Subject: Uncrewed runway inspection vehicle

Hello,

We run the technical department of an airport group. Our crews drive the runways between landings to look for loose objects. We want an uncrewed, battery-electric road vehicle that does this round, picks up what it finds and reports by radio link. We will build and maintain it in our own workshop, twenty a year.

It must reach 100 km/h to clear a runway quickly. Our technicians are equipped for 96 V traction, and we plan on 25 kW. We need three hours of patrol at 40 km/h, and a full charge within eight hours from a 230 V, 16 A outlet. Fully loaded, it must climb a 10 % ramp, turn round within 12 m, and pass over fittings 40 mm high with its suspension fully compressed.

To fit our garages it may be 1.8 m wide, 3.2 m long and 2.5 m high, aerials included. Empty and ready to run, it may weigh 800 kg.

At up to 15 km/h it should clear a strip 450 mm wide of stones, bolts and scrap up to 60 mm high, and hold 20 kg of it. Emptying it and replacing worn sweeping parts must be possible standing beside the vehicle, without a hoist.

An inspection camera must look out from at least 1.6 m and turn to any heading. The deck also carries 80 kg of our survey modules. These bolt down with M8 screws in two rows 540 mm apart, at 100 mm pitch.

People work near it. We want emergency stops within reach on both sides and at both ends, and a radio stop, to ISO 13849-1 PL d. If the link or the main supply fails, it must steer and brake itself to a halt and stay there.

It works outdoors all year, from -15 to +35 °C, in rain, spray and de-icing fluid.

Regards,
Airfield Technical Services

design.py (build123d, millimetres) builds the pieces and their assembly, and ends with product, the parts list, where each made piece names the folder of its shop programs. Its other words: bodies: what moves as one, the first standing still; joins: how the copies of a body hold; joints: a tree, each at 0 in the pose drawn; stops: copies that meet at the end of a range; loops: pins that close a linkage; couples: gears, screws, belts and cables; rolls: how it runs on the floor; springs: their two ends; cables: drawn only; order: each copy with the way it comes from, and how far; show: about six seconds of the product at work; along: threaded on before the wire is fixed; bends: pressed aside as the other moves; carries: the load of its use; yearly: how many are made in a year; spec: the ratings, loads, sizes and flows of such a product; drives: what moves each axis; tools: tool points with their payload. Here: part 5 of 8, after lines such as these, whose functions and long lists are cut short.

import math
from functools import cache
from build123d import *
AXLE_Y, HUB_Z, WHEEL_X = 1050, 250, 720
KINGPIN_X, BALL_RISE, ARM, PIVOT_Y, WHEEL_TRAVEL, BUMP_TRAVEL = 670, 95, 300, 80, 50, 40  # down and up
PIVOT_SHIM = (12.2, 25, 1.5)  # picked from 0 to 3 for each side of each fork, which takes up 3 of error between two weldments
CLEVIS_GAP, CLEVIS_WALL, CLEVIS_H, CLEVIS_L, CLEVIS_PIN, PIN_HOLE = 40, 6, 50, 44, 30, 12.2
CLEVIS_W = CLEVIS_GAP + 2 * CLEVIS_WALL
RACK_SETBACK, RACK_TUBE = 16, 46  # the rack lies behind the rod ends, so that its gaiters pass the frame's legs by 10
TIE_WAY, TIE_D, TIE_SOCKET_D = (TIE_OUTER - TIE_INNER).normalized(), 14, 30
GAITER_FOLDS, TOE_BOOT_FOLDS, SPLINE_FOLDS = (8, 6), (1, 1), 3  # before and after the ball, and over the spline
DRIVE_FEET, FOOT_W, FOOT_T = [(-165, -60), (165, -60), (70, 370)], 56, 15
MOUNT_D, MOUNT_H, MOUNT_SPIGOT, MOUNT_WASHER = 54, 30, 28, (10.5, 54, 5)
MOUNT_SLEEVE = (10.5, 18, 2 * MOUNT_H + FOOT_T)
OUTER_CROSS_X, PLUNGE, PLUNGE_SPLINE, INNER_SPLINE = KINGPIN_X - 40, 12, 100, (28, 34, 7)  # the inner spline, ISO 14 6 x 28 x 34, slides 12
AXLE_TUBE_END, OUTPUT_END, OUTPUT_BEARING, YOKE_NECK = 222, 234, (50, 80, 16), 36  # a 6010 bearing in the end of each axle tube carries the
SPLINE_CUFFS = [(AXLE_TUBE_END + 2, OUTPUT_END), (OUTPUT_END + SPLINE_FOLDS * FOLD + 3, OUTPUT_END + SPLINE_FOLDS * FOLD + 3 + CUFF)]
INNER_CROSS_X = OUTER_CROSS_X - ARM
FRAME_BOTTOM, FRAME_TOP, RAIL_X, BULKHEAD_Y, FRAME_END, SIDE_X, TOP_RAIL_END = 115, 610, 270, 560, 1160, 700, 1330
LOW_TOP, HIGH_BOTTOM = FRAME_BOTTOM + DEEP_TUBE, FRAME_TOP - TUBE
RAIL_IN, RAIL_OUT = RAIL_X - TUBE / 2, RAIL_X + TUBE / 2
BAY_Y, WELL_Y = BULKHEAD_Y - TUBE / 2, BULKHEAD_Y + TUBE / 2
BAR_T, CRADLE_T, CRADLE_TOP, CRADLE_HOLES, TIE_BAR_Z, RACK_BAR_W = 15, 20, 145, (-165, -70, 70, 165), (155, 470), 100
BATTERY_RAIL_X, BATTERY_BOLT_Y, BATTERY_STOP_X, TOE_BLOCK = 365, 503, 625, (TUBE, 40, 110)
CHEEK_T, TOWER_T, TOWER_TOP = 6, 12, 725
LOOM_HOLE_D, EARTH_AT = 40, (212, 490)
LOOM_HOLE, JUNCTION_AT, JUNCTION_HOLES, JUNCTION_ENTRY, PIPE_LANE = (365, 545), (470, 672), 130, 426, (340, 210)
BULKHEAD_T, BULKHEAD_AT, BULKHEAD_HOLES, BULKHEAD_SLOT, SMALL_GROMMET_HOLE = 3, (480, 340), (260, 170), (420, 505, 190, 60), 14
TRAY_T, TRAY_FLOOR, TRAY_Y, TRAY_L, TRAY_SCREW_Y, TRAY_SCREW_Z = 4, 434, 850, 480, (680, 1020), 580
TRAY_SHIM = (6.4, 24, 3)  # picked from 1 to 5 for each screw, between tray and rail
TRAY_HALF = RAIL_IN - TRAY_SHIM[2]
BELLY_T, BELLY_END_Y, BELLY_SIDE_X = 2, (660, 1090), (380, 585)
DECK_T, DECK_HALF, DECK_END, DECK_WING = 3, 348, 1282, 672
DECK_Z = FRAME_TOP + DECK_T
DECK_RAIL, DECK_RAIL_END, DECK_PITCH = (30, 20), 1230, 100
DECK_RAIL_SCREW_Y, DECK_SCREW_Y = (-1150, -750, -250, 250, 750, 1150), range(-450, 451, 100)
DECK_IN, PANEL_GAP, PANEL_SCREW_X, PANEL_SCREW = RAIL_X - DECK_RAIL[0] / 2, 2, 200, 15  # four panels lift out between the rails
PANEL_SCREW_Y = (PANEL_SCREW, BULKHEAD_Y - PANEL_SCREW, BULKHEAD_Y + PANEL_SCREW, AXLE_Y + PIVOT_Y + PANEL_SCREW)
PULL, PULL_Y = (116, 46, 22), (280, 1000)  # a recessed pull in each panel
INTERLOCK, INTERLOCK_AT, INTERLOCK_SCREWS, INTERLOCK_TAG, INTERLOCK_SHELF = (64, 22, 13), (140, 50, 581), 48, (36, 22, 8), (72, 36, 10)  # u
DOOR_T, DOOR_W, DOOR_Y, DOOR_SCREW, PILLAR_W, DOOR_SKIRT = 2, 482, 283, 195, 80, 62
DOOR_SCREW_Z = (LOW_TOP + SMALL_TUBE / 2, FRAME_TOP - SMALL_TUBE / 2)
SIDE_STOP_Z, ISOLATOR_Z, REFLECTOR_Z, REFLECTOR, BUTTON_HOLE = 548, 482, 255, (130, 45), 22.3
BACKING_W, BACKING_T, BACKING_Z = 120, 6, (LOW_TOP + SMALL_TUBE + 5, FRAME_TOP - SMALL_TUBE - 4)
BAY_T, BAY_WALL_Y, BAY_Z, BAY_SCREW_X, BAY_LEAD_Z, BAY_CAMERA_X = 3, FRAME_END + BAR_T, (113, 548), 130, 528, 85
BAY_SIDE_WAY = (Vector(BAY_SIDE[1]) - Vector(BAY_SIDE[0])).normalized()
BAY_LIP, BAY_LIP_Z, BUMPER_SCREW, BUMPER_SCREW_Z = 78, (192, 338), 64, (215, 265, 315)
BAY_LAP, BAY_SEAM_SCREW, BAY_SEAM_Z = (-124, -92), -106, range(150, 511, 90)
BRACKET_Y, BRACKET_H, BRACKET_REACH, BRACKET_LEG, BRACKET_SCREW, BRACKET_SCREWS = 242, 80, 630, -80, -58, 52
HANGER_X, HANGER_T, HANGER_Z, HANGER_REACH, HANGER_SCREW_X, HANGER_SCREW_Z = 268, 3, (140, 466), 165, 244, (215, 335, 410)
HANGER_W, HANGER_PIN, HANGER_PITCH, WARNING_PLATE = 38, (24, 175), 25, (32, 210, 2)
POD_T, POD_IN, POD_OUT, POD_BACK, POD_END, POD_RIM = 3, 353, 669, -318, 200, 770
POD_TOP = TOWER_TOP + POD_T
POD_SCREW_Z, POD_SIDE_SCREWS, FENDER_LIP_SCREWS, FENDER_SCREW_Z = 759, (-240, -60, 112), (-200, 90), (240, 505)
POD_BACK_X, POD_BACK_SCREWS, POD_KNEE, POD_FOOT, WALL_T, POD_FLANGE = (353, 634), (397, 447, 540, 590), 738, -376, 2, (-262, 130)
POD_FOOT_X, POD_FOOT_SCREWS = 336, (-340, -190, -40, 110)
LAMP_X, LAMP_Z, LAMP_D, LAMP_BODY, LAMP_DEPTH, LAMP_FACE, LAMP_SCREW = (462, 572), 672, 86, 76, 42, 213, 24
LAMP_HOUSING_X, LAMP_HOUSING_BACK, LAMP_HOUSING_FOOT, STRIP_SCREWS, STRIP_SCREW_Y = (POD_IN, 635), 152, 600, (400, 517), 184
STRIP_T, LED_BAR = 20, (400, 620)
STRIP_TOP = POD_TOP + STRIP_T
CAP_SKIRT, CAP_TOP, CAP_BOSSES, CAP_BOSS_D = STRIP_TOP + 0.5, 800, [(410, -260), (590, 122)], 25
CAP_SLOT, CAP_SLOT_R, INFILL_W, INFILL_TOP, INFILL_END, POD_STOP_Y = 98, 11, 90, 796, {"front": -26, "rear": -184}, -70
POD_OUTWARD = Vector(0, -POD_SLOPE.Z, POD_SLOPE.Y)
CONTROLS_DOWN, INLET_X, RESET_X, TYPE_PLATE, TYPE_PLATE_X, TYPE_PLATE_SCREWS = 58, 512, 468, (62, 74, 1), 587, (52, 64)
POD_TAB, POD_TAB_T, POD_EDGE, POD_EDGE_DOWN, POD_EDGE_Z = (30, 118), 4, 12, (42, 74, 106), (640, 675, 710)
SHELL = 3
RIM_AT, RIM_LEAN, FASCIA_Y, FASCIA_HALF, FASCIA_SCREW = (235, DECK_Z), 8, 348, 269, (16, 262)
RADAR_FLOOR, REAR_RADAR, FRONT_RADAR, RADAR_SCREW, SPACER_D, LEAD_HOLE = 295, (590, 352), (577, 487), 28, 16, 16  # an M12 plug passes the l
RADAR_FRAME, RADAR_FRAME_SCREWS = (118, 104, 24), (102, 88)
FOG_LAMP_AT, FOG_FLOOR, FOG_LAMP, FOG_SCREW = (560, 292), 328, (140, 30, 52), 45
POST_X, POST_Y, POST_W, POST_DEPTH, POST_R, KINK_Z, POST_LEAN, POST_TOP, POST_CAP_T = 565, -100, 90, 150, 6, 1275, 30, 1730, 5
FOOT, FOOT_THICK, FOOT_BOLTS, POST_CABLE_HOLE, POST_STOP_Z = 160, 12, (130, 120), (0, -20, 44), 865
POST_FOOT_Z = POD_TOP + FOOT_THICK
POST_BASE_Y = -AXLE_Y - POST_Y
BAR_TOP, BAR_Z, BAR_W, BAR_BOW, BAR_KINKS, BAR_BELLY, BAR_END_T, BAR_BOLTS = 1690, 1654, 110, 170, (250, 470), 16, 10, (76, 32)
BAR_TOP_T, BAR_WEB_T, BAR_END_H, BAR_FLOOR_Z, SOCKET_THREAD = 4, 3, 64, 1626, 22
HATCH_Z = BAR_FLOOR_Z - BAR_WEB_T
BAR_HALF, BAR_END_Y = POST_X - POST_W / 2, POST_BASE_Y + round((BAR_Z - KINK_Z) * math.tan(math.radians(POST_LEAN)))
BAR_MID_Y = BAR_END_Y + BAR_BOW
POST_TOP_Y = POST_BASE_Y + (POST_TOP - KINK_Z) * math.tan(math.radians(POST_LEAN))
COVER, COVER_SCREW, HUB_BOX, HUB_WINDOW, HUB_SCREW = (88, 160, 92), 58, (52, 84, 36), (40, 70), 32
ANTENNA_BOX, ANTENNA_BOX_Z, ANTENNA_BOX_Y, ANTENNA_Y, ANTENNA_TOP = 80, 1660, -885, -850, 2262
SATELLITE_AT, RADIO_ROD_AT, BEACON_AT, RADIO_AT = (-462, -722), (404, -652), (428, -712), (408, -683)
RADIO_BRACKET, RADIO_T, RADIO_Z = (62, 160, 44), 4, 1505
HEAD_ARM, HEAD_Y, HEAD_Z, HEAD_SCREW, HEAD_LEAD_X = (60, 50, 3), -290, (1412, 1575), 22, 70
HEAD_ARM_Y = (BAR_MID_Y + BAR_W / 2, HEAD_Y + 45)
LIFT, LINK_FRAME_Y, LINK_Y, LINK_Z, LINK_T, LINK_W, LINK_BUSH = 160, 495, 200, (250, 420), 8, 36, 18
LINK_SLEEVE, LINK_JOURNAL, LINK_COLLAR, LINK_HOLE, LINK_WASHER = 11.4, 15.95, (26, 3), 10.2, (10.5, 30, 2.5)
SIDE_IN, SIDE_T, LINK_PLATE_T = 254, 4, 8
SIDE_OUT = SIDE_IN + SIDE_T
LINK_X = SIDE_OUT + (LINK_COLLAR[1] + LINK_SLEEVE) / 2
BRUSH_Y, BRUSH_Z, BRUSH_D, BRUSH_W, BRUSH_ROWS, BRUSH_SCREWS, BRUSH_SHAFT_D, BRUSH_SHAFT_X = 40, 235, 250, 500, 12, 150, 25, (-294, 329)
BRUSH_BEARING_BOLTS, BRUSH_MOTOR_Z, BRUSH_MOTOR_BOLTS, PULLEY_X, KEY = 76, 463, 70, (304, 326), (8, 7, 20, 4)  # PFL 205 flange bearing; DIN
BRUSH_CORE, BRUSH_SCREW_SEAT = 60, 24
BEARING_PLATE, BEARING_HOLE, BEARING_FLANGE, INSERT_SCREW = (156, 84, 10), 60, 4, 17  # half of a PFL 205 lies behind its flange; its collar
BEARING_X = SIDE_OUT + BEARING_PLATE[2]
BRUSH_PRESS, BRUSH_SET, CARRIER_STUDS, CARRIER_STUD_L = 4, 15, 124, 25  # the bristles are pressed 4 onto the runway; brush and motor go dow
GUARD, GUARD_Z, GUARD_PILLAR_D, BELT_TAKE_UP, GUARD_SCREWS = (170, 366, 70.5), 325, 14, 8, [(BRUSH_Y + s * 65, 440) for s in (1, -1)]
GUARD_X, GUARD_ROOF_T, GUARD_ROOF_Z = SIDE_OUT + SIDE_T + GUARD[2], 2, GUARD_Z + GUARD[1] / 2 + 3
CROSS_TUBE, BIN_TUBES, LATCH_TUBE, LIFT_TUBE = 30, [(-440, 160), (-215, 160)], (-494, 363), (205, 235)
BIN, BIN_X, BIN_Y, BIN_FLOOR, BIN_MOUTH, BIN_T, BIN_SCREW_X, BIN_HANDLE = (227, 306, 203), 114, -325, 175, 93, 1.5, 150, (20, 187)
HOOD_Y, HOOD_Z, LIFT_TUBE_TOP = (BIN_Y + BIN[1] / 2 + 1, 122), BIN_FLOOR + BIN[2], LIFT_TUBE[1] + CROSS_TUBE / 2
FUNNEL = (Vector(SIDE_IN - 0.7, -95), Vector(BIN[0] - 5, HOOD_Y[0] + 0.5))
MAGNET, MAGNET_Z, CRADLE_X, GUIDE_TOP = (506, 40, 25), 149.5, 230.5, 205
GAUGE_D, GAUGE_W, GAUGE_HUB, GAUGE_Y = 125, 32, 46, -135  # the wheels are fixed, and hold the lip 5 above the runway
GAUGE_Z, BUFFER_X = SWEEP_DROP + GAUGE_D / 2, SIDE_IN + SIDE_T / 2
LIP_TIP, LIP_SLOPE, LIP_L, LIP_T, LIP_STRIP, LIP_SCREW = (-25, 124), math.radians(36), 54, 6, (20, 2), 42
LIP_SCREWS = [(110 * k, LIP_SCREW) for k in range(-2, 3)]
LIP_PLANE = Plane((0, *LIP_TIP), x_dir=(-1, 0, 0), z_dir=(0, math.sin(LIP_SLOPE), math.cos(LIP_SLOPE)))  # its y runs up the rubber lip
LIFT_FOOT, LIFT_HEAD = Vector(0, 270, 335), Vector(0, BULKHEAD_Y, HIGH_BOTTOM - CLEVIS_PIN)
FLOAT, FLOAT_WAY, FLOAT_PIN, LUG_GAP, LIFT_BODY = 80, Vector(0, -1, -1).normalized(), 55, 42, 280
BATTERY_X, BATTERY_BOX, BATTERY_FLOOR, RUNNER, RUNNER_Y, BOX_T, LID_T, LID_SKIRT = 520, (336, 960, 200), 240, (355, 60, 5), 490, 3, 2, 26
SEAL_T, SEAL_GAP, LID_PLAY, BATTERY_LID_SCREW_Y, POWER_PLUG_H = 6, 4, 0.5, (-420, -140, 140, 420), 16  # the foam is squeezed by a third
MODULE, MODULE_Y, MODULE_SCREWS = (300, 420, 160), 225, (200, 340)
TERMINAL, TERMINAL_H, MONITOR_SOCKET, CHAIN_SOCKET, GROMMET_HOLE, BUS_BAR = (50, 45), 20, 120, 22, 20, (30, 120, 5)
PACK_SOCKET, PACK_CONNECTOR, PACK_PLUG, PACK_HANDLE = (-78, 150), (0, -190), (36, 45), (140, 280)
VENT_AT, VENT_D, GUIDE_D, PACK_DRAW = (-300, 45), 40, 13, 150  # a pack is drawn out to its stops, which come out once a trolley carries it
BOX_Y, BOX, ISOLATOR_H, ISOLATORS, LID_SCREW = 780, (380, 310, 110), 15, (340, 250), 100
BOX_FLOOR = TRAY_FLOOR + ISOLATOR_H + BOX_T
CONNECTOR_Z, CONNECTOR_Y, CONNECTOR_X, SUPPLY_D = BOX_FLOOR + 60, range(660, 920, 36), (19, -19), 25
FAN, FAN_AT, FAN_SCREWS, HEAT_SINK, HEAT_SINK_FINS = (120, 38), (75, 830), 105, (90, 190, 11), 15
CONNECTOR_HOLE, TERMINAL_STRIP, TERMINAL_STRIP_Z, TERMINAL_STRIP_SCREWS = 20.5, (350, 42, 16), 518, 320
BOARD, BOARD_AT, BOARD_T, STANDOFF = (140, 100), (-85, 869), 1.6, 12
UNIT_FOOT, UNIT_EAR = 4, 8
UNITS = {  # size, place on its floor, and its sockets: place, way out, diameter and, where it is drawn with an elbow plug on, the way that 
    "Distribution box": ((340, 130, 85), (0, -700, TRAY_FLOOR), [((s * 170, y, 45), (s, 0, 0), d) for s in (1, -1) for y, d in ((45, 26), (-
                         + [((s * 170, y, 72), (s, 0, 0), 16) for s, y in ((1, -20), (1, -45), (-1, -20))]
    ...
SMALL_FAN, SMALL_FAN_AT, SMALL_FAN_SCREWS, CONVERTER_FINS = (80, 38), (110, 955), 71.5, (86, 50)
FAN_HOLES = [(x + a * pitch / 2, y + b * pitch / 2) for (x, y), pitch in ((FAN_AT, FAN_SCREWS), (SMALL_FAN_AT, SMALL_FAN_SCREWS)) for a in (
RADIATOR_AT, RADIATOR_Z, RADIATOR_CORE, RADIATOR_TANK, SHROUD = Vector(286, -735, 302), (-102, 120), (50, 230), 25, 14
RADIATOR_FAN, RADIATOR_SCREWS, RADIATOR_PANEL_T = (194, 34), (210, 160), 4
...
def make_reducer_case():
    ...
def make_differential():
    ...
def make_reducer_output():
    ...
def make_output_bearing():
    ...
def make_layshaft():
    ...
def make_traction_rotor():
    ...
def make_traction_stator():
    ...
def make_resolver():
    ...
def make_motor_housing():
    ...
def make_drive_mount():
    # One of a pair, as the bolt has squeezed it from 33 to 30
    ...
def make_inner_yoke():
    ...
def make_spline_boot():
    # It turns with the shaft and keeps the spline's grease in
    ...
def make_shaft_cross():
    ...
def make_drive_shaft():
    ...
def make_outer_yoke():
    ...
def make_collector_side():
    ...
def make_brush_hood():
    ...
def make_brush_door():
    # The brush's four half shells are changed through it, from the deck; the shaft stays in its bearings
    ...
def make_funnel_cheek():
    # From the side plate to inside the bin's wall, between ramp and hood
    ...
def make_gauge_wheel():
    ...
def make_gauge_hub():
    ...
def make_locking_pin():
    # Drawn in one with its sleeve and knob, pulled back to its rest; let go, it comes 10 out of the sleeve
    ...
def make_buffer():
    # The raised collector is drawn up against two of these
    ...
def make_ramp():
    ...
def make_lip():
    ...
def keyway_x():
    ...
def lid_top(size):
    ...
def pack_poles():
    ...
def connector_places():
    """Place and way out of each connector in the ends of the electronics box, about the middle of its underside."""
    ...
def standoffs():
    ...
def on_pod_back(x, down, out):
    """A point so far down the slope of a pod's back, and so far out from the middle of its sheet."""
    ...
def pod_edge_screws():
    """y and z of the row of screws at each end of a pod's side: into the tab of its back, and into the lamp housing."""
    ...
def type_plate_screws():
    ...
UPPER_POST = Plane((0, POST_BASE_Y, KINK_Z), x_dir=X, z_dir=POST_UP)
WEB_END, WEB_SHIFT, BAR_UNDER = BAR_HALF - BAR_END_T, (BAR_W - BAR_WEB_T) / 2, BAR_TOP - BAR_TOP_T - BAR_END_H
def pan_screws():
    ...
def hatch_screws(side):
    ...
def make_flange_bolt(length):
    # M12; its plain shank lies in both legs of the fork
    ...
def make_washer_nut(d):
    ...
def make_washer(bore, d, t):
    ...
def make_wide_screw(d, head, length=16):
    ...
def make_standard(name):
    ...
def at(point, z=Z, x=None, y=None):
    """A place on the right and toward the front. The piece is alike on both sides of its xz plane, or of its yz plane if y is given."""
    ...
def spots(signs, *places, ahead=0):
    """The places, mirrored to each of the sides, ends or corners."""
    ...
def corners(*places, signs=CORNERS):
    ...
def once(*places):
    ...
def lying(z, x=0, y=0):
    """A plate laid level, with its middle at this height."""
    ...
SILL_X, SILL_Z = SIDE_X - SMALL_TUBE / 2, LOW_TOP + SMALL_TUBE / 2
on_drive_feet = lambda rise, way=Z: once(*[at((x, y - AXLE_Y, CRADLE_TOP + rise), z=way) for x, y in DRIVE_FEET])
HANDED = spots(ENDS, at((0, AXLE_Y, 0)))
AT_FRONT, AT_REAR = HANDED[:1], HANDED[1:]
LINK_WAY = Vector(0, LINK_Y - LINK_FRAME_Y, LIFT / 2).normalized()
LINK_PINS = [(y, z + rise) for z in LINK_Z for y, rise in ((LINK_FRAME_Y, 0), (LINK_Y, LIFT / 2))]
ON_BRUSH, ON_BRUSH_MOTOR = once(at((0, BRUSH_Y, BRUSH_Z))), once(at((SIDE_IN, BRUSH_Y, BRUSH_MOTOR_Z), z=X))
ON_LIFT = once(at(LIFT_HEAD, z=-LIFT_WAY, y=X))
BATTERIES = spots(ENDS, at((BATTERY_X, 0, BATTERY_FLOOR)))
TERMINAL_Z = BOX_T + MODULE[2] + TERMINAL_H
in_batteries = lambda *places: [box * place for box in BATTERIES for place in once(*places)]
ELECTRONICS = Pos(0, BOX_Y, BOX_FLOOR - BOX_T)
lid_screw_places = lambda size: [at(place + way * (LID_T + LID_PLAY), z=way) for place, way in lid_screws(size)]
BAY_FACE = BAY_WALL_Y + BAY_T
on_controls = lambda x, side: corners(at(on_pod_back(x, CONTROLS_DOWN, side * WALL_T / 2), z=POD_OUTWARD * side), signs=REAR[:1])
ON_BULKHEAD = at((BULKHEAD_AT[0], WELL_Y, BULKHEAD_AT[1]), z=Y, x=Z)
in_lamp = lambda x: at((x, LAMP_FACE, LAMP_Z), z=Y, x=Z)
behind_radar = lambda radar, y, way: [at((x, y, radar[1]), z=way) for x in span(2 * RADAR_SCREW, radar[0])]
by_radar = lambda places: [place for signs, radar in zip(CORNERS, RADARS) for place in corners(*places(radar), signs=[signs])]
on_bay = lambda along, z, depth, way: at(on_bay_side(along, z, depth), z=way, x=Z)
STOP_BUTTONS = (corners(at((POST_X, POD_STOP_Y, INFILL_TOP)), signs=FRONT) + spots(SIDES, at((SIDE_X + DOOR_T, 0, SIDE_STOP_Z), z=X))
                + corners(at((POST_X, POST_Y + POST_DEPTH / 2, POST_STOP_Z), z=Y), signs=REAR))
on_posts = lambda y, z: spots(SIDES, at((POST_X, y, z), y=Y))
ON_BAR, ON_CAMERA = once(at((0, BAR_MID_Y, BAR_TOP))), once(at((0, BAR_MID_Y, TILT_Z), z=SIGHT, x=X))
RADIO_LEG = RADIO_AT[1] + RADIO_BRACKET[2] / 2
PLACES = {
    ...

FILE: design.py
    "Shaft cross": corners(*[at((x, 0, HUB_Z), z=X) for x in (INNER_CROSS_X, OUTER_CROSS_X)], signs=REAR),
    **{name: corners(at((sum(seat) / 2, 0, HUB_Z), z=X, x=Z), signs=REAR) for name, seat in zip(("Output clip", "Yoke clip"), SPLINE_CUFFS)},
    "Drive mount": on_drive_feet(MOUNT_H, -Z) + on_drive_feet(MOUNT_H + FOOT_T),
    "Mount sleeve": on_drive_feet(0),
    "Mount washer": on_drive_feet(MOUNT_SLEEVE[2]),
    "Drive screw": on_drive_feet(MOUNT_SLEEVE[2] + MOUNT_WASHER[2]),
    # collector
    "Collector side": spots(SIDES, at((SIDE_IN + SIDE_T / 2, 0, 0), x=Y)),
    "Brush hood": once(lying(HOOD_Z + BIN_T / 2)),
    "Brush door": [Location()],
    "Brush door screw": spots(SIDES, at((BIN_SCREW_X, LIFT_TUBE[0], LIFT_TUBE_TOP + BIN_T))),
    "Funnel cheek": spots(SIDES, at(FUNNEL[0], x=(FUNNEL[1] - FUNNEL[0]).normalized())),
    **dict.fromkeys(("Gauge wheel", "Gauge hub"), spots(SIDES, at((SIDE_OUT + GAUGE_HUB / 2, GAUGE_Y, GAUGE_Z), z=X))),
    "Gauge bolt": spots(SIDES, at((SIDE_OUT + GAUGE_HUB, GAUGE_Y, GAUGE_Z), z=X)),
    "Gauge nut": spots(SIDES, at((SIDE_IN, GAUGE_Y, GAUGE_Z), z=-X)),
    "Buffer": spots(SIDES, at((BUFFER_X, 0, HIGH_BOTTOM), z=-Z)),
    "Ramp": [Location()],
    "Lip": [LIP_PLANE.location],
    "Lip strip": [LIP_PLANE.offset(-LIP_T - LIP_STRIP[1]).location],
    "Lip screw": [LIP_PLANE.location * Pos(x, y, BIN_T) for x, y in LIP_SCREWS],
    "Lip nut": [LIP_PLANE.location * Pos(x, y, -LIP_T - LIP_STRIP[1]) * Rot(180, 0, 0) for x, y in LIP_SCREWS],
    "Cross tube": once(*[at((0, y, z)) for y, z in (*BIN_TUBES, LATCH_TUBE, LIFT_TUBE)]),
    "Lift lug": spots(SIDES, at(((LUG_GAP + CLEVIS_WALL) / 2, 0, 0), x=Y)),
    "Magnet cradle": spots(SIDES, at((CRADLE_X, 0, 0), x=Y)),
    "Magnet bar": once(at((0, BIN_Y, MAGNET_Z))),
    "Bin": spots(SIDES, at((BIN_X, BIN_Y, BIN_FLOOR), y=Y)),
    "Bin side": spots(SIDES, *[at((x, BIN_Y, BIN_FLOOR), x=Y) for x in span(BIN[0] - BIN_T, BIN_X)]),
    "Bin handle": spots(SIDES, at((BIN_X, BIN_Y, BIN_FLOOR + BIN_HANDLE[1]), z=X, x=Z)),
    "Bin lid": once(lying(BIN_FLOOR + BIN[2] + BIN_T / 2)),
    "Bin screw": spots(SIDES, at((BIN_SCREW_X, LATCH_TUBE[0], BIN_FLOOR + BIN[2] + BIN_T))),
    "Lift link": spots(SIDES, *[at((LINK_X, LINK_FRAME_Y, z), z=LINK_WAY.cross(X), x=LINK_WAY) for z in LINK_Z]),
    **{name: spots(SIDES, *[at((x, y, z), z=X) for y, z in LINK_PINS])
       for name, x in (("Link bush", LINK_X), ("Link sleeve", SIDE_OUT), ("Link washer", SIDE_OUT + LINK_SLEEVE), ("Link pin", SIDE_OUT + LINK_SLEEVE + LINK_WASHER[2]))},
    "Link nut": spots(SIDES, *[at((SIDE_OUT - t, y, z), z=-X) for (y, z), t in zip(LINK_PINS, (LINK_PLATE_T, SIDE_T) * 2)]),
    "Brush": (BRUSH_SHELLS := [Pos(x, BRUSH_Y, BRUSH_Z) for x in span(BRUSH_W / 2)]),
    "Brush half": (BRUSH_HALVES := [shell * Rot(0, 180, 0) for shell in BRUSH_SHELLS]),
    "Brush shaft": ON_BRUSH,
    "Brush screw": [shell * Pos(x, 0, BRUSH_SCREW_SEAT) for shell in BRUSH_HALVES for x in span(BRUSH_SCREWS)],
    "Key": once(at((keyway_x(), BRUSH_Y, BRUSH_Z + BRUSH_SHAFT_D / 2 - KEY[3]))),
    "Bearing plate": spots(SIDES, at(((SIDE_OUT + BEARING_X) / 2, BRUSH_Y, BRUSH_Z), x=Y)),
    **{name: spots(SIDES, *[at((x, y, BRUSH_Z), z=X) for y in span(CARRIER_STUDS, BRUSH_Y)]) for name, x in (("Carrier stud", SIDE_OUT), ("Carrier nut", BEARING_X))},
    "Flange bearing": (ON_SIDES := spots(SIDES, at((BEARING_X, BRUSH_Y, BRUSH_Z), z=X))),
    "Bearing insert": ON_SIDES,
    "Collar screw": spots(SIDES, at((BEARING_X + INSERT_SCREW, BRUSH_Y + BRUSH_SHAFT_D / 2 + 5, BRUSH_Z), z=Y)),
    "Bearing screw": spots(SIDES, *[at((BEARING_X + BEARING_FLANGE, y, BRUSH_Z), z=X) for y in span(BRUSH_BEARING_BOLTS, BRUSH_Y)]),
    "Brush motor": ON_BRUSH_MOTOR,
    "Brush rotor": ON_BRUSH_MOTOR,
    "Brush motor screw": once(*[at((SIDE_OUT, y, z), z=X) for y, z in grid(BRUSH_MOTOR_BOLTS, BRUSH_MOTOR_BOLTS, BRUSH_Y, BRUSH_MOTOR_Z)]),
    "Motor pulley": once(at((PULLEY_X[0], BRUSH_Y, BRUSH_MOTOR_Z), z=X)),
    "Brush pulley": once(at((PULLEY_X[0], BRUSH_Y, BRUSH_Z), z=X, x=Z)),
    "Motor pulley screw": once(at((PULLEY_X[0] - 6, BRUSH_Y + 12, BRUSH_MOTOR_Z), z=Y)),
    "Brush pulley screw": once(at((PULLEY_X[0] - 6, BRUSH_Y, BRUSH_Z - BRUSH_SHAFT_D / 2 - 10), z=-Z)),
    "Belt": once(at((keyway_x(), BRUSH_Y, BRUSH_Z))),
    "Belt guard": once(at((GUARD_X, BRUSH_Y, GUARD_Z), z=-X)),
    "Guard roof": once(lying(GUARD_ROOF_Z)),
    "Guard pillar": once(*[at((GUARD_X - BIN_T, y, z), z=X) for y, z in GUARD_SCREWS]),
    "Guard screw": once(*[at((GUARD_X, y, z), z=X) for y, z in GUARD_SCREWS]),
    "Lift actuator": ON_LIFT,
    "Lift rod": ON_LIFT,
    "Lift bolt": once(at(LIFT_HEAD - X * CLEVIS_W / 2, z=-X)),
    "Lift nut": once(at(LIFT_HEAD + X * CLEVIS_W / 2, z=X)),
    "Float pin": once(at(LIFT_FOOT + X * FLOAT_PIN / 2, z=-X)),
    "Float nut": once(at(LIFT_FOOT + X * FLOAT_PIN / 2, z=X)),
    # batteries and electrics
    "Battery box": BATTERIES,
    "Battery end": in_batteries(*[at((0, y, 0)) for y in span(BATTERY_BOX[1] - BOX_T)]),
    "Battery vent": in_batteries(at((-BATTERY_BOX[0] / 2, *VENT_AT), z=-X)),
    "Vent nut": in_batteries(at((BOX_T - BATTERY_BOX[0] / 2, *VENT_AT), z=X)),
    "Battery lid": in_batteries(at((0, 0, lid_top(BATTERY_BOX)), z=-Z)),
    "Battery seal": in_batteries(at((0, 0, BATTERY_BOX[2] + SEAL_GAP - SEAL_T))),
    "Battery runner": spots([(1, 1), (1, -1), (-1, 1), (-1, -1)], lying(BATTERY_FLOOR - RUNNER[2] / 2)),
    "Battery module": in_batteries(*[at((0, s * MODULE_Y, BOX_T), x=X * s) for s in (1, -1)]),
    "Module screw": in_batteries(*[at((x, y, 0), z=-Z) for s in (1, -1) for x, y in grid(*MODULE_SCREWS, 0, s * MODULE_Y)]),
    "Bus bar": in_batteries(lying(TERMINAL_Z + BUS_BAR[2] / 2, TERMINAL[0])),
    "Bus bar screw": in_batteries(*[at((TERMINAL[0], y, TERMINAL_Z + BUS_BAR[2])) for y in span(2 * TERMINAL[1])]),
    "Power plug": in_batteries(*[at((-TERMINAL[0], y, TERMINAL_Z)) for y in span(2 * TERMINAL[1])]),
    "Pack socket": spots(SIDES, *[at((BATTERY_X + PACK_SOCKET[0], s * PACK_SOCKET[1], BATTERY_FLOOR + lid_top(BATTERY_BOX)), x=way) for s, way in ((1, X), (-1, -Y))]),
    "Pack connector": in_batteries(at((*PACK_CONNECTOR, lid_top(BATTERY_BOX)))),
    **{name: in_batteries(*[at((x, y, lid_top(BATTERY_BOX) - LID_T), z=-Z) for x, y in places]) for name, places in (("Pack nut", [PACK_CONNECTOR]), ("Socket nut", pack_poles()))},
    "Pack handle": in_batteries(*[at((PACK_HANDLE[0], y, lid_top(BATTERY_BOX))) for y in span(2 * PACK_HANDLE[1])]),
    "Grommet": once(at((0, BAY_FACE, BAY_LEAD_Z), z=-Y)),
    "Slot grommet": spots(CORNERS, at((BULKHEAD_SLOT[0], WELL_Y - BULKHEAD_T, BULKHEAD_SLOT[1]), z=Y)),
    "Loom grommet": corners(*[at((LOOM_HOLE[0], s * (PIVOT_Y - CHEEK_T / 2), LOOM_HOLE[1]), z=Y * s) for s in (1, -1)]),
    "Battery lid screw": in_batteries(*lid_screw_places(BATTERY_BOX)),
    "Battery bolt": spots(CORNERS, at((SILL_X, BATTERY_BOLT_Y, BATTERY_FLOOR))),
    "Battery guide": spots(CORNERS, *[at((x, BATTERY_BOLT_Y, BATTERY_FLOOR - RUNNER[2])) for x in (BATTERY_RAIL_X, BATTERY_STOP_X)]),
    "Front tray": [Pos(0, TRAY_Y, 0)],
    "Rear tray": [Pos(0, -TRAY_Y, 0)],
    **{name: spots(CORNERS, *[at((x, y, TRAY_SCREW_Z), z=-X) for y in TRAY_SCREW_Y]) for name, x in (("Tray shim", RAIL_IN), ("Tray screw", TRAY_HALF - TRAY_T))},
    **{name: [Pos(*place)] for name, (_, place, _) in UNITS.items()},
    "Unit screw": once(*[at((x, y, z + UNIT_FOOT)) for name in UNITS for x, y, z in unit_screws(name)]),
    "Isolator": once(*[at((x, y, TRAY_FLOOR)) for x, y in grid(*ISOLATORS, 0, BOX_Y)]),
    "Isolator screw": once(*[at((x, y, BOX_FLOOR)) for x, y in grid(*ISOLATORS, 0, BOX_Y)]),
    "Electronics box": [ELECTRONICS],
    "Electronics end": [ELECTRONICS * place for place in spots(SIDES, at(((BOX[0] - BOX_T) / 2, 0, 0), x=Y))],
    "Heat sink": once(at((*FAN_AT, BOX_FLOOR - BOX_T), z=-Z)),
    "Box fan": once(at((*FAN_AT, TRAY_FLOOR - TRAY_T), z=-Z)),
    "Converter fan": once(at((*SMALL_FAN_AT, TRAY_FLOOR - TRAY_T), z=-Z)),
    "Fan screw": once(*[at((x, y, TRAY_FLOOR)) for x, y in FAN_HOLES]),
    "Supply connector": once(*[at((x, BOX_Y + BOX[1] / 2, CONNECTOR_Z), z=Y) for x in CONNECTOR_X]),
    "Supply nut": once(*[at((x, BOX_Y + BOX[1] / 2 - BOX_T, CONNECTOR_Z), z=-Y) for x in CONNECTOR_X]),
    "Electronics lid": [ELECTRONICS * Pos(0, 0, lid_top(BOX)) * Rot(180, 0, 0)],
    "Electronics seal": [ELECTRONICS * Pos(0, 0, BOX[2] + SEAL_GAP - SEAL_T)],
    "Electronics lid screw": [ELECTRONICS * place for place in once(*lid_screw_places(BOX))],
    "Connector": (IN_WALLS := [ELECTRONICS * place for place in once(*[at(point, z=way) for point, way in connector_places()])]),
    "Charging inlet": on_controls(INLET_X, 1),
    "Connector nut": [place * Pos(0, 0, -BOX_T) * Rot(180, 0, 0) for place in IN_WALLS] + on_controls(INLET_X, -1),
    "Earth screw": once(at((EARTH_AT[0], -FRAME_END, EARTH_AT[1]), z=Y)),
    "Terminal strip": once(at((0, BOX_Y - BOX[1] / 2 + BOX_T, TERMINAL_STRIP_Z), z=Y)),
    "Terminal strip screw": once(*[at((x, BOX_Y - BOX[1] / 2, TERMINAL_STRIP_Z), z=-Y) for x in span(TERMINAL_STRIP_SCREWS)]),
    "Standoff": once(*[at((x, y, BOX_FLOOR - BOX_T)) for x, y in standoffs()]),
    "Safety board": [Pos(*BOARD_AT, BOX_FLOOR - BOX_T + STANDOFF)],
    "Board screw": once(*[at((x, y, BOX_FLOOR - BOX_T + STANDOFF + BOARD_T)) for x, y in standoffs()]),
    "Radiator": once(at(RADIATOR_AT, z=X)),
    "Radiator screw": once(*[at(RADIATOR_AT + (RADIATOR_PANEL_T, y, z), z=X) for y, z in grid(*RADIATOR_SCREWS)]),
    "Coolant pump": spots(REAR[1:], ON_BULKHEAD),
    "Loudspeaker": spots(FRONT, ON_BULKHEAD),
    "Bulkhead screw": spots(FRONT + REAR[1:], *[at((x, WELL_Y + 3, z), z=Y) for x, z in grid(*BULKHEAD_HOLES, *BULKHEAD_AT)]),
    "Junction block": corners(at((JUNCTION_AT[0], PIVOT_Y + CHEEK_T / 2, JUNCTION_AT[1]), z=Y)),
    "Junction screw": corners(*[at((x, PIVOT_Y + CHEEK_T / 2 + 14, JUNCTION_AT[1]), z=Y) for x in span(JUNCTION_HOLES, JUNCTION_AT[0])]),
    # deck, doors and bays
    "Deck side": spots(SIDES, lying(FRAME_TOP + DECK_T / 2)),
    "Deck screw": spots(SIDES, *[at((SILL_X, y, DECK_Z)) for y in DECK_SCREW_Y]),
    "Deck rail": spots(SIDES, at((RAIL_X, 0, DECK_Z + DECK_RAIL[1] / 2))),
    "Deck rail screw": spots(SIDES, *[at((RAIL_X, y, DECK_Z + DECK_RAIL[1])) for y in DECK_RAIL_SCREW_Y]),
    **{name: spots(ENDS, lying(FRAME_TOP + DECK_T / 2)) for name in ("Middle panel", "End panel")},
    "Hatch screw": spots(CORNERS, *[at((PANEL_SCREW_X, y, DECK_Z)) for y in PANEL_SCREW_Y[:2]]),
    "Switch shelf": spots(ENDS, lying(INTERLOCK_AT[2] - INTERLOCK_SHELF[2] / 2)),
    "Guard switch": spots(ENDS, at(INTERLOCK_AT)),
    "Guard switch screw": spots(ENDS, *[at(Vector(INTERLOCK_AT) + (x, 0, INTERLOCK[2])) for x in span(INTERLOCK_SCREWS)]),
    "Guard tag": spots(ENDS, at((*INTERLOCK_AT[:2], FRAME_TOP), z=-Z)),
    "Panel screw": spots(CORNERS, *[at((PANEL_SCREW_X, y, DECK_Z)) for y in PANEL_SCREW_Y[2:]]),
    "Panel pull": spots(ENDS, *[at((0, y, DECK_Z)) for y in PULL_Y]),
    "Door": spots(CORNERS, at((0, DOOR_Y, 0))),
    "Pillar": spots(SIDES, at((0, 0, 0))),
    "Pillar backing": spots(SIDES, at((SIDE_X - BACKING_T / 2, 0, 0), x=Y)),
    "Door screw": spots(CORNERS, *[at((SIDE_X + DOOR_T, y, z), z=X) for y in span(2 * DOOR_SCREW, DOOR_Y) for z in DOOR_SCREW_Z]),
    "Pillar screw": spots(SIDES, *[at((SIDE_X + DOOR_T, 0, z), z=X) for z in DOOR_SCREW_Z]),
    "Reflector": spots(CORNERS, at((SIDE_X + DOOR_T, DOOR_Y, REFLECTOR_Z), z=X, x=Z)),
    "Stop collar": STOP_BUTTONS,
    "Stop button": STOP_BUTTONS,
    "Isolator switch": spots(SIDES, at((SIDE_X + DOOR_T, 0, ISOLATOR_Z), z=X, x=Z)),
    "Panel nut": corners(at((POST_X, POD_STOP_Y, INFILL_TOP - POD_T), z=-Z), signs=FRONT) + spots(SIDES, at((SIDE_X - BACKING_T, 0, SIDE_STOP_Z), z=-X)) + on_controls(RESET_X, -1),
    "Switch nut": spots(SIDES, at((SIDE_X - BACKING_T, 0, ISOLATOR_Z), z=-X)),
    "Reset button": on_controls(RESET_X, 1),
    "Front bay wall": spots(ENDS[:1], at((0, 0, 0))),
    "Rear bay wall": spots(ENDS[1:], at((0, 0, 0))),
    "Bay screw": spots(CORNERS, *[at((BAY_SCREW_X, BAY_FACE, z), z=Y) for z in TIE_BAR_Z]),
    **{f"{end} bay side": corners(at(on_bay_side(0, 0, BAY_T / 2), x=BAY_SIDE_WAY), signs=signs) for end, signs in (("Front", FRONT), ("Rear", REAR))},
    "Bay seam screw": corners(*[on_bay(BAY_SEAM_SCREW, z, BAY_T, INTO_BAY) for z in BAY_SEAM_Z]),
    "Hanger rail A": spots(ENDS, at((0, BAY_FACE, 0))),
    "Hanger rail B": spots(ENDS, at((0, BAY_FACE, 0))),
    "Warning plate": spots(REAR, at((HANGER_SCREW_X, BAY_FACE + HANGER_T + WARNING_PLATE[2] / 2, 0))),
    "Hanger screw": [place for s in CORNERS for k, z in enumerate(HANGER_SCREW_Z)
                     for place in spots([s], at((HANGER_SCREW_X, BAY_FACE + HANGER_T + WARNING_PLATE[2] * (s in REAR and k < 2), z), z=Y))],
    "Linch pin": spots(CORNERS, at((HANGER_X, BAY_FACE + HANGER_PIN[0], HANGER_PIN[1]), z=X)),
    "Fascia": HANDED,
    "Front bumper right": AT_FRONT,
    "Front bumper left": AT_FRONT,
    "Rear bumper right": AT_REAR,
    "Rear bumper left": AT_REAR,
    "Tail band right": AT_REAR,
    "Tail band left": AT_REAR,
    "Fascia screw": corners(*[at((x, FASCIA_SCREW[1], DECK_Z)) for x in span(2 * FASCIA_SCREW[0], RAIL_X)]),
    "Front radar": corners(at((FRONT_RADAR[0], RADAR_FLOOR, FRONT_RADAR[1]), z=Y, x=Z), signs=FRONT) + once(at((0, BAY_FACE, MID_RADAR_Z), z=Y, x=Z)),
    "Rear radar": corners(at((REAR_RADAR[0], RADAR_FLOOR, REAR_RADAR[1]), z=Y, x=Z), signs=REAR),
    "Radar bracket": by_radar(lambda radar: [at((0, 0, radar[1]), z=Y)]),
    "Bracket screw": by_radar(lambda radar: [on_bay(BRACKET_SCREW, z, BAY_T, INTO_BAY) for z in span(BRACKET_SCREWS, radar[1])]),
    "Bumper spacer": by_radar(lambda radar: behind_radar(radar, BRACKET_Y + BAY_T, Y)),
    "Radar screw": by_radar(lambda radar: behind_radar(radar, BRACKET_Y, -Y)),
    "Bumper screw": corners(*[on_bay(BUMPER_SCREW, z, BAY_T, INTO_BAY) for z in BUMPER_SCREW_Z]),
    "Radar frame": corners(at((FRONT_RADAR[0], RADAR_FLOOR, FRONT_RADAR[1]), z=Y, x=Z), signs=FRONT),
    **{name: corners(*[at((x, y, z), z=way) for x, z in grid(*RADAR_FRAME_SCREWS[::-1], *FRONT_RADAR)], signs=FRONT)
       for name, y, way in (("Radar frame screw", RADAR_FLOOR + RADAR_FRAME[2], Y), ("Radar frame nut", RADAR_FLOOR - SHELL, -Y))},
    "Bay camera": once(at((BAY_CAMERA_X, BAY_FACE, MID_RADAR_Z), z=Y)),
    "Middle radar screw": once(*behind_radar((0, MID_RADAR_Z), FRAME_END, -Y)),
    "Fog lamp": corners(at((FOG_LAMP_AT[0], FOG_FLOOR, FOG_LAMP_AT[1]), z=Y, x=Z), signs=FRONT),
    "Fog lamp screw": corners(*[at((x, FOG_FLOOR - SHELL, FOG_LAMP_AT[1]), z=-Y) for x in span(2 * FOG_SCREW, FOG_LAMP_AT[0])], signs=FRONT),
    # pods
    **{f"{name} {hand}": HANDED for name in ("Fender", "Cap", "Pod tray", "Pod side", "Lamp housing") for hand in "AB"},
    "Fender screw": spots(CORNERS, *[at((SIDE_X + SHELL, BULKHEAD_Y, z), z=X) for z in FENDER_SCREW_Z]),
    "Fender lip screw": corners(*[at((POD_OUT + SHELL, y, POD_SCREW_Z), z=X) for y in FENDER_LIP_SCREWS]),
    "Tower screw": corners(*[at((x, y, POD_TOP)) for x, y in grid(*FOOT_BOLTS, POST_X, POST_Y)], signs=FRONT),
    "Pod foot screw": corners(*[at((POD_FOOT_X, y, DECK_Z + WALL_T)) for y in POD_FOOT_SCREWS]),
    "Pod side screw": corners(*[at((POD_IN - WALL_T, y, POD_SCREW_Z), z=-X) for y in POD_SIDE_SCREWS]),

    "Front pod back": corners(at((sum(POD_BACK_X) / 2, 0, 0), y=Y), signs=FRONT),
    "Control panel": corners(at((sum(POD_BACK_X) / 2, 0, 0), y=Y), signs=REAR[:1]),
    "Rear pod back": corners(at((sum(POD_BACK_X) / 2, 0, 0), y=Y), signs=REAR[1:]),
    "Type plate": corners(at(on_pod_back(TYPE_PLATE_X, CONTROLS_DOWN, WALL_T / 2), z=POD_OUTWARD), signs=REAR),
    "Plate screw": corners(*[at(on_pod_back(x, down, WALL_T / 2 + TYPE_PLATE[2]), z=POD_OUTWARD) for x, down in type_plate_screws()], signs=REAR),
    "Pod tab": corners(at((POD_IN + POD_TAB_T / 2, 0, 0), x=Y)),
    "Pod edge screw": corners(*[at((POD_IN - WALL_T, y, z), z=-X) for y, z in pod_edge_screws()]),
    "Front infill": corners(at((POST_X, 0, 0), y=Y), signs=FRONT),
    "Rear infill": corners(at((POST_X, 0, 0), y=Y), signs=REAR),
    "Pod back screw": corners(*[at((x, POD_BACK - WALL_T - POD_T * (k > 1), POD_SCREW_Z), z=-Y) for k, x in enumerate(POD_BACK_SCREWS)]),
    "Headlamp": corners(*map(in_lamp, LAMP_X), signs=FRONT),
    "Headlamp lens": corners(*map(in_lamp, LAMP_X), signs=FRONT),
    "Reversing lamp": corners(in_lamp(LAMP_X[0]), signs=REAR),
    "Reversing lens": corners(in_lamp(LAMP_X[0]), signs=REAR),
    "Tail lamp": corners(in_lamp(LAMP_X[1]), signs=REAR),
    "Tail lens": corners(in_lamp(LAMP_X[1]), signs=REAR),
    "Lamp screw": corners(*[at((x, LAMP_FACE - LAMP_DEPTH - 3, z), z=-Y) for x in LAMP_X for z in span(2 * LAMP_SCREW, LAMP_Z)]),
    "Insert": corners(*[at((x, STRIP_SCREW_Y, TOWER_TOP)) for x in STRIP_SCREWS], *[at((POD_IN, y, z), z=-X) for y, z in pod_edge_screws()[3:]]),
    "Light strip": corners(lying(POD_TOP + STRIP_T / 2)),
    "Strip screw": corners(*[at((x, STRIP_SCREW_Y, STRIP_TOP)) for x in STRIP_SCREWS]),
    "LED bar": corners(at((sum(LED_BAR) / 2, LAMP_HOUSING_BACK, POD_TOP + STRIP_T / 2), z=-Y)),
    "Cap boss": corners(*[at((x, y, POD_TOP)) for x, y in CAP_BOSSES]),
    "Cap screw": corners(*[at((x, y, TOWER_TOP), z=-Z) for x, y in CAP_BOSSES]),
    # gantry
    "Post foot": corners(lying(POD_TOP + FOOT_THICK / 2, POST_X, POST_Y), signs=REAR),
    "Post bolt": corners(*[at((x, y, POST_FOOT_Z)) for x, y in grid(*FOOT_BOLTS, POST_X, POST_Y)], signs=REAR),
    "Lower post": on_posts(POST_BASE_Y, POST_FOOT_Z),
    "Upper post": [Pos(x, 0, 0) * UPPER_POST.location for x in (POST_X, -POST_X)],
    "Post cap": spots(SIDES, lying(POST_TOP + POST_CAP_T / 2, POST_X, POST_TOP_Y)),
    "Antenna box": on_posts(ANTENNA_BOX_Y, ANTENNA_BOX_Z),
    "Rod antenna": on_posts(ANTENNA_Y, ANTENNA_BOX_Z + ANTENNA_BOX / 2),
    "Gantry hub": on_posts(POST_TOP_Y, POST_TOP + POST_CAP_T),
    "Hub screw": spots(SIDES, *[at((x, POST_TOP_Y, POST_TOP + POST_CAP_T + UNIT_FOOT)) for x in span(2 * HUB_SCREW, POST_X)]),
    "Corner cover": on_posts(POST_TOP_Y, POST_TOP + POST_CAP_T),
    "Cover screw": spots(SIDES, *[at((POST_X, y, POST_TOP + POST_CAP_T + 4)) for y in span(2 * COVER_SCREW, POST_TOP_Y)]),
    "Side camera": spots(SIDES, at((POST_X + POST_W / 2, BAR_END_Y, BAR_Z), z=X)),
    "Bar web": [Pos(0, y, 0) for y in span(2 * WEB_SHIFT, BAR_END_Y)],
    "Bar top": once(lying(BAR_TOP - BAR_TOP_T / 2, y=BAR_END_Y)),
    "Bar floor": [Pos(0, BAR_END_Y, BAR_FLOOR_Z)],
    **dict.fromkeys(("Bar hatch", "Radio hatch"), [Pos(0, BAR_END_Y, HATCH_Z)]),
    "Bar hatch screw": once(*[at(point + Vector(0, BAR_END_Y, HATCH_Z), z=-Z) for s in (1, -1) for point in hatch_screws(s)]),
    "Bar end": spots(SIDES, at((BAR_HALF - BAR_END_T / 2, BAR_END_Y, BAR_Z), x=Y)),
    "Bar bolt": (THROUGH_POSTS := spots(SIDES, *[at((POST_X + POST_W / 2, y, z), z=X) for y, z in grid(*BAR_BOLTS, BAR_END_Y, BAR_Z)])),
    "Post sleeve": THROUGH_POSTS,
    "Cable bush": spots(SIDES, at((BAR_HALF, BAR_END_Y, BAR_Z), z=-X)),
    "Post bush": corners(at((POST_X, POST_Y + POST_CABLE_HOLE[1], POST_FOOT_Z), z=-Z), signs=REAR),
    "Small grommet": once(at((*RADIO_AT, BAR_FLOOR_Z), z=-Z), at((HEAD_LEAD_X, BAR_MID_Y, BAR_FLOOR_Z + BAR_WEB_T), z=-Z))
                     + spots(CORNERS, at((PIPE_LANE[0], WELL_Y - BULKHEAD_T, PIPE_LANE[1]), z=Y)),
    "Head arm": [Pos(0, HEAD_ARM_Y[0], BAR_Z)],
    "Sensor head": [Pos(0, HEAD_Y, BAR_Z - HEAD_ARM[1] / 2)],
    "Head screw": once(*[at((0, y, BAR_Z - HEAD_ARM[1] / 2 + HEAD_ARM[2])) for y in span(2 * HEAD_SCREW, HEAD_Y)]),
    "Pan base": ON_BAR,
    "Camera yoke": ON_BAR,
    "Camera": ON_CAMERA,
    "Camera window": ON_CAMERA,
    "Pan screw": once(*[at((x, BAR_MID_Y + y, BAR_TOP + 5)) for x, y in pan_screws()]),
    "Satellite antenna": [Pos(*SATELLITE_AT, BAR_TOP)],
    "Radio antenna": [Pos(*RADIO_ROD_AT, BAR_TOP)],
    "Beacon": [Pos(*BEACON_AT, BAR_TOP)],
    "Radio bracket": [Pos(*RADIO_AT, HATCH_Z)],
    "Radio bracket screw": once(*[at((x, RADIO_AT[1], HATCH_Z - RADIO_T), z=-Z) for x in span(40, RADIO_AT[0])]),
    "Radio": once(at((RADIO_AT[0], RADIO_LEG - RADIO_T, RADIO_Z), z=-Y, x=Z)),
    "Radio screw": once(*[at((RADIO_AT[0], RADIO_LEG, z), z=Y) for z in span(50, RADIO_Z)]),
}
UNDER_SCREWS = {  # rivet nuts in tube and sheet: their screws, and what lies between, screw by screw where it differs
    5: {"Fascia screw": [SHELL], "Bulkhead screw": [3], "Battery lid screw": [LID_T], "Electronics lid screw": [LID_T], "Unit screw": [UNIT_FOOT], "Pod foot screw": [WALL_T],
        "Pod side screw": [WALL_T], "Fender lip screw": [SHELL], "Pod back screw": [WALL_T] * 2 + [WALL_T + POD_T] * 2, "Bracket screw": [BAY_T], "Radio bracket screw": [RADIO_T],
        "Bay seam screw": [BAY_T], "Bumper screw": [BAY_T], "Bar hatch screw": [BAR_WEB_T], "Hanger screw": [HANGER_T] * 6 + [HANGER_T + WARNING_PLATE[2], HANGER_T + WARNING_PLATE[2], HANGER_T] * 2},
    6: {"Belly screw": [BELLY_T], "Tray screw": [TRAY_T + TRAY_SHIM[2]], "Deck screw": [DECK_T], "Deck rail screw": [DECK_T + DECK_RAIL[1]], "Panel screw": [DECK_T], "Fender screw": [SHELL],
        "Hatch screw": [DECK_T], "Bin screw": [BIN_T], "Brush door screw": [BIN_T], "Isolator": [0], "Buffer": [0]},
    8: {"Door screw": [DOOR_T], "Pillar screw": [DOOR_T]},
    10: {"Battery bolt": [RUNNER[2]], "Battery guide": [0]},
}
PLACES |= {f"Rivet nut M{d}": [place * Pos(0, 0, -grips[k % len(grips)]) for name, grips in screws.items() for k, place in enumerate(PLACES[name])] for d, screws in UNDER_SCREWS.items()}

# Screws that have no self-locking nut are fitted with thread-locking compound, which also seals those that pass a box's wall.
STANDARD = {
    "ISO7380 M3x6": ["Board screw", "Plate screw"],
    "ISO7380 M4x10": ["Lamp screw", "Cover screw", "Pan screw", "Radio screw", "Hub screw", "Fan screw"],
    "ISO7380 M5x10": ["Pod edge screw"],
    "ISO7380 M5x12": [*UNDER_SCREWS[5], "Fog lamp screw", "Terminal strip screw"],
    "ISO7380 M5x20": ["Lip screw"],
    "ISO7380 M6x12": ["Isolator screw"],
    "ISO7380 M6x16": ["Bay screw", "Cap screw", "Belly screw", "Deck screw", "Panel screw", "Radiator screw"],
    "ISO7380 M8x12": ["Bearing screw"],
    "ISO7380 M8x16": ["Module screw", "Pillar screw", "Bus bar screw"],
    "ISO4762 M3x35": ["Radar frame screw"],
    "ISO4762 M5x20": ["Junction screw"],
    "ISO4762 M5x25": ["Guard switch screw"],
    "ISO4762 M5x30": ["Strip screw"],
    "ISO4762 M6x16": ["Brush motor screw", "Head screw"],
    "ISO4762 M6x30": ["Middle radar screw"],
    "ISO4762 M6x50": ["Brush screw"],
    "ISO4762 M6x65": ["Radar screw"],
    "ISO4762 M8x100": ["Bar bolt"],
    "ISO4762 M10x25": ["Rack screw", "Brake unit screw"],
    "ISO4762 M10x30": ["Post bolt"],
    "ISO4762 M10x35": ["Caliper bolt"],
    "ISO4762 M10x40": ["Link pin"],
    "ISO4762 M10x100": ["Drive screw"],
    "ISO4017 M6x12": ["Guard screw", "Earth screw"],
    "ISO4017 M10x16": ["Tower screw"],
    "ISO4017 M10x25": ["Battery bolt"],
    "ISO4017 M12x70": ["Gauge bolt"],
    "ISO4017 M20x100": ["Hub bolt"],
    "ISO10642 M6x35": ["Deck rail screw"],
    "ISO4026 M4x6": ["Motor pulley screw"],
    "ISO4026 M5x5": ["Collar screw"],
    "ISO4026 M6x10": ["Brush pulley screw"],
    "ISO4032 M12": ["Jam nut"],
    "ISO10511 M3": ["Radar frame nut"],
    "ISO10511 M5": ["Lip nut"],
    "ISO10511 M10": ["Float nut"],
    "ISO10511 M20": ["Hub nut"],
    "DIN1587 M12": ["Wheel nut"],
    "INSERT M5x8": ["Insert"],
    "STANDOFF M3x12": ["Standoff"],
}
STANDARD_OF = {name: size for size, names in STANDARD.items() for name in names}


def copies(name, piece=None):
    piece = piece or make_standard(STANDARD_OF[name])
    return [place * piece for place in PLACES[name]]


if __name__ == "__main__":
    assembly = Compound(children=[
        *copies("Top rail", make_top_rail()),  # Top rail
        *copies("Axle rail", make_axle_rail()),  # Axle rail
        *copies("Main cross member", make_main_cross_member()),  # Main cross member
        *copies("Deck cross member", make_deck_cross_member()),  # Deck cross member
        *copies("Outrigger", make_outrigger()),  # Outrigger
        *copies("Leg", make_leg()),  # Leg
        *copies("Corner post", make_corner_post()),  # Corner post
        *copies("Side rail", make_side_rail()),  # Side rail
        *copies("Sill", make_sill()),  # Sill
        *copies("Battery rail", make_battery_rail()),  # Battery rail
        *copies("Battery slide", make_battery_slide()),  # Battery slide
        *copies("Splash guard", make_splash_guard()),  # Splash guard
        *copies("Tie bar", make_tie_bar()),  # Tie bar
        *copies("Cradle bar", make_cradle_bar()),  # Cradle bar
        *copies("Rack bar", make_rack_bar()),  # Rack bar
        *copies("Toe block", make_toe_block()),  # Toe block
        *copies("Pivot cheek", make_pivot_cheek()),  # Pivot cheek
        *copies("Clevis", make_clevis()),  # Clevis
        *copies("Tower cheek", make_tower_cheek()),  # Tower cheek
        *copies("Tower plate", make_tower_plate()),  # Tower plate
        *copies("Bulkhead", make_bulkhead()),  # Bulkhead
        *copies("Radiator panel", make_radiator_panel()),  # Radiator panel
        *copies("Link plate", make_link_plate()),  # Link plate
        *copies("Locking lug", make_locking_lug()),  # Locking lug
        *copies("Locking pin", make_locking_pin()),  # Locking pin
        *copies("End belly plate", make_end_belly_plate()),  # End belly plate
        *copies("Side belly plate", make_side_belly_plate()),  # Side belly plate
        *copies("Belly screw"),  # Belly screw
        *copies("Wishbone leg", make_wishbone_leg()),  # Wishbone leg
        *copies("Pivot block", make_pivot_block()),  # Pivot block
        *copies("Bush shell", make_bush_shell()),  # Bush shell
        *copies("Bush sleeve", make_bush_sleeve()),  # Bush sleeve
        *copies("Pivot shim", make_washer(*PIVOT_SHIM)),  # Pivot shim
        *copies("Lower pivot bolt", make_flange_bolt(90)),  # Lower pivot bolt
        *copies("Pivot bolt", make_flange_bolt(80)),  # Pivot bolt
        *copies("Pivot nut", make_washer_nut(12)),  # Pivot nut
        *copies("Ball eye", make_ball_eye()),  # Ball eye
        *copies("Ball housing", make_ball_housing()),  # Ball housing
        *copies("Ball circlip", make_ball_circlip()),  # Ball circlip
        *copies("Ball stud", make_ball_stud()),  # Ball stud
        *copies("Ball nut", make_washer_nut(12)),  # Ball nut
        *copies("Taper seat", make_taper_seat()),  # Taper seat
        *copies("Damper lug", make_damper_lug()),  # Damper lug
        *copies("Damper body", make_damper_body()),  # Damper body
        *copies("Damper rod", make_damper_rod()),  # Damper rod
        *copies("Spring", make_spring()),  # Spring
        *copies("Spring seat", make_spring_seat()),  # Spring seat
        *copies("Lock ring", make_lock_ring()),  # Lock ring
        *copies("Damper bolt", make_flange_bolt(80)),  # Damper bolt
        *copies("Damper nut", make_washer_nut(12)),  # Damper nut
        *copies("Upright A", make_upright_a()),  # Upright A
        *copies("Upright B", make_upright_b()),  # Upright B
        *copies("Bearing outer ring", make_bearing_outer_ring()),  # Bearing outer ring
        *copies("Bearing inner ring", make_bearing_inner_ring()),  # Bearing inner ring
        *copies("Circlip", make_circlip()),  # Circlip
        *copies("Hub", make_hub()),  # Hub
        *copies("Brake disc", make_brake_disc()),  # Brake disc
        *copies("Caliper", make_caliper()),  # Caliper
        *copies("Caliper bolt"),  # Caliper bolt
        *copies("Speed sensor", make_speed_sensor()),  # Speed sensor
        *copies("Hub washer", make_hub_washer()),  # Hub washer
        *copies("Hub bolt"),  # Hub bolt
        *copies("Hub nut"),  # Hub nut
        *copies("Wheel stud", make_wheel_stud()),  # Wheel stud
        *copies("Wheel nut"),  # Wheel nut
        *copies("Rim", make_rim()),  # Rim
        *copies("Tyre", make_tyre()),  # Tyre
        *copies("Tie rod socket", make_tie_rod_socket()),  # Tie rod socket
        *copies("Tie rod", make_tie_rod()),  # Tie rod
        *copies("Rack gaiter", make_gaiter(RACK_TUBE, TIE_WAY, *GAITER_FOLDS)),  # Rack gaiter
        *copies("Toe link boot", make_gaiter(TIE_SOCKET_D, X, *TOE_BOOT_FOLDS)),  # Toe link boot
        *copies("Gaiter clip", make_ear_clip(RACK_TUBE)),  # Gaiter clip
        *copies("Toe boot clip", make_ear_clip(TIE_SOCKET_D)),  # Toe boot clip
        *copies("Jam nut"),  # Jam nut
        *copies("Rod end", make_rod_end()),  # Rod end
        *copies("Rod end ball", make_ball_stud()),  # Rod end ball
        *copies("Rod end nut", make_washer_nut(12)),  # Rod end nut
        *copies("Rack housing", make_rack_housing()),  # Rack housing
        *copies("Rack", make_rack_bar_rod()),  # Rack
        *copies("Steering pinion", make_steering_pinion()),  # Steering pinion
        *copies("Steering motor", make_steering_motor()),  # Steering motor
        *copies("Steering rotor", make_steering_rotor()),  # Steering rotor
        *copies("Rack screw"),  # Rack screw
        *copies("Brake unit", make_brake_unit()),  # Brake unit
        *copies("Brake unit screw"),  # Brake unit screw
        *copies("Reducer case", make_reducer_case()),  # Reducer case
        *copies("Differential", make_differential()),  # Differential
        *copies("Layshaft", make_layshaft()),  # Layshaft
        *copies("Traction rotor", make_traction_rotor()),  # Traction rotor
        *copies("Traction stator", make_traction_stator()),  # Traction stator
        *copies("Resolver", make_resolver()),  # Resolver
        *copies("Motor housing", make_motor_housing()),  # Motor housing
        *copies("Reducer output", make_reducer_output()),  # Reducer output
        *copies("Output bearing", make_output_bearing()),  # Output bearing
        *copies("Inner yoke", make_inner_yoke()),  # Inner yoke
        *copies("Spline boot", make_spline_boot()),  # Spline boot
        *copies("Output clip", make_ear_clip(OUTPUT_BEARING[0])),  # Output clip
        *copies("Yoke clip", make_ear_clip(YOKE_NECK)),  # Yoke clip
        *copies("Drive shaft", make_drive_shaft()),  # Drive shaft
        *copies("Outer yoke", make_outer_yoke()),  # Outer yoke
        *copies("Shaft cross", make_shaft_cross()),  # Shaft cross
        *copies("Drive mount", make_drive_mount()),  # Drive mount
        *copies("Mount sleeve", make_washer(*MOUNT_SLEEVE)),  # Mount sleeve
        *copies("Mount washer", make_washer(*MOUNT_WASHER)),  # Mount washer
        *copies("Drive screw"),  # Drive screw
        *copies("Collector side", make_collector_side()),  # Collector side
        *copies("Brush hood", make_brush_hood()),  # Brush hood
        *copies("Brush door", make_brush_door()),  # Brush door
        *copies("Brush door screw", make_wide_screw(6, 16)),  # Brush door screw
        *copies("Funnel cheek", make_funnel_cheek()),  # Funnel cheek
        *copies("Gauge wheel", make_gauge_wheel()),  # Gauge wheel
        *copies("Gauge hub", make_gauge_hub()),  # Gauge hub
        *copies("Gauge bolt"),  # Gauge bolt
        *copies("Gauge nut", make_washer_nut(12)),  # Gauge nut
        *copies("Buffer", make_buffer()),  # Buffer
        *copies("Ramp", make_ramp()),  # Ramp
        *copies("Lip", make_lip()),  # Lip
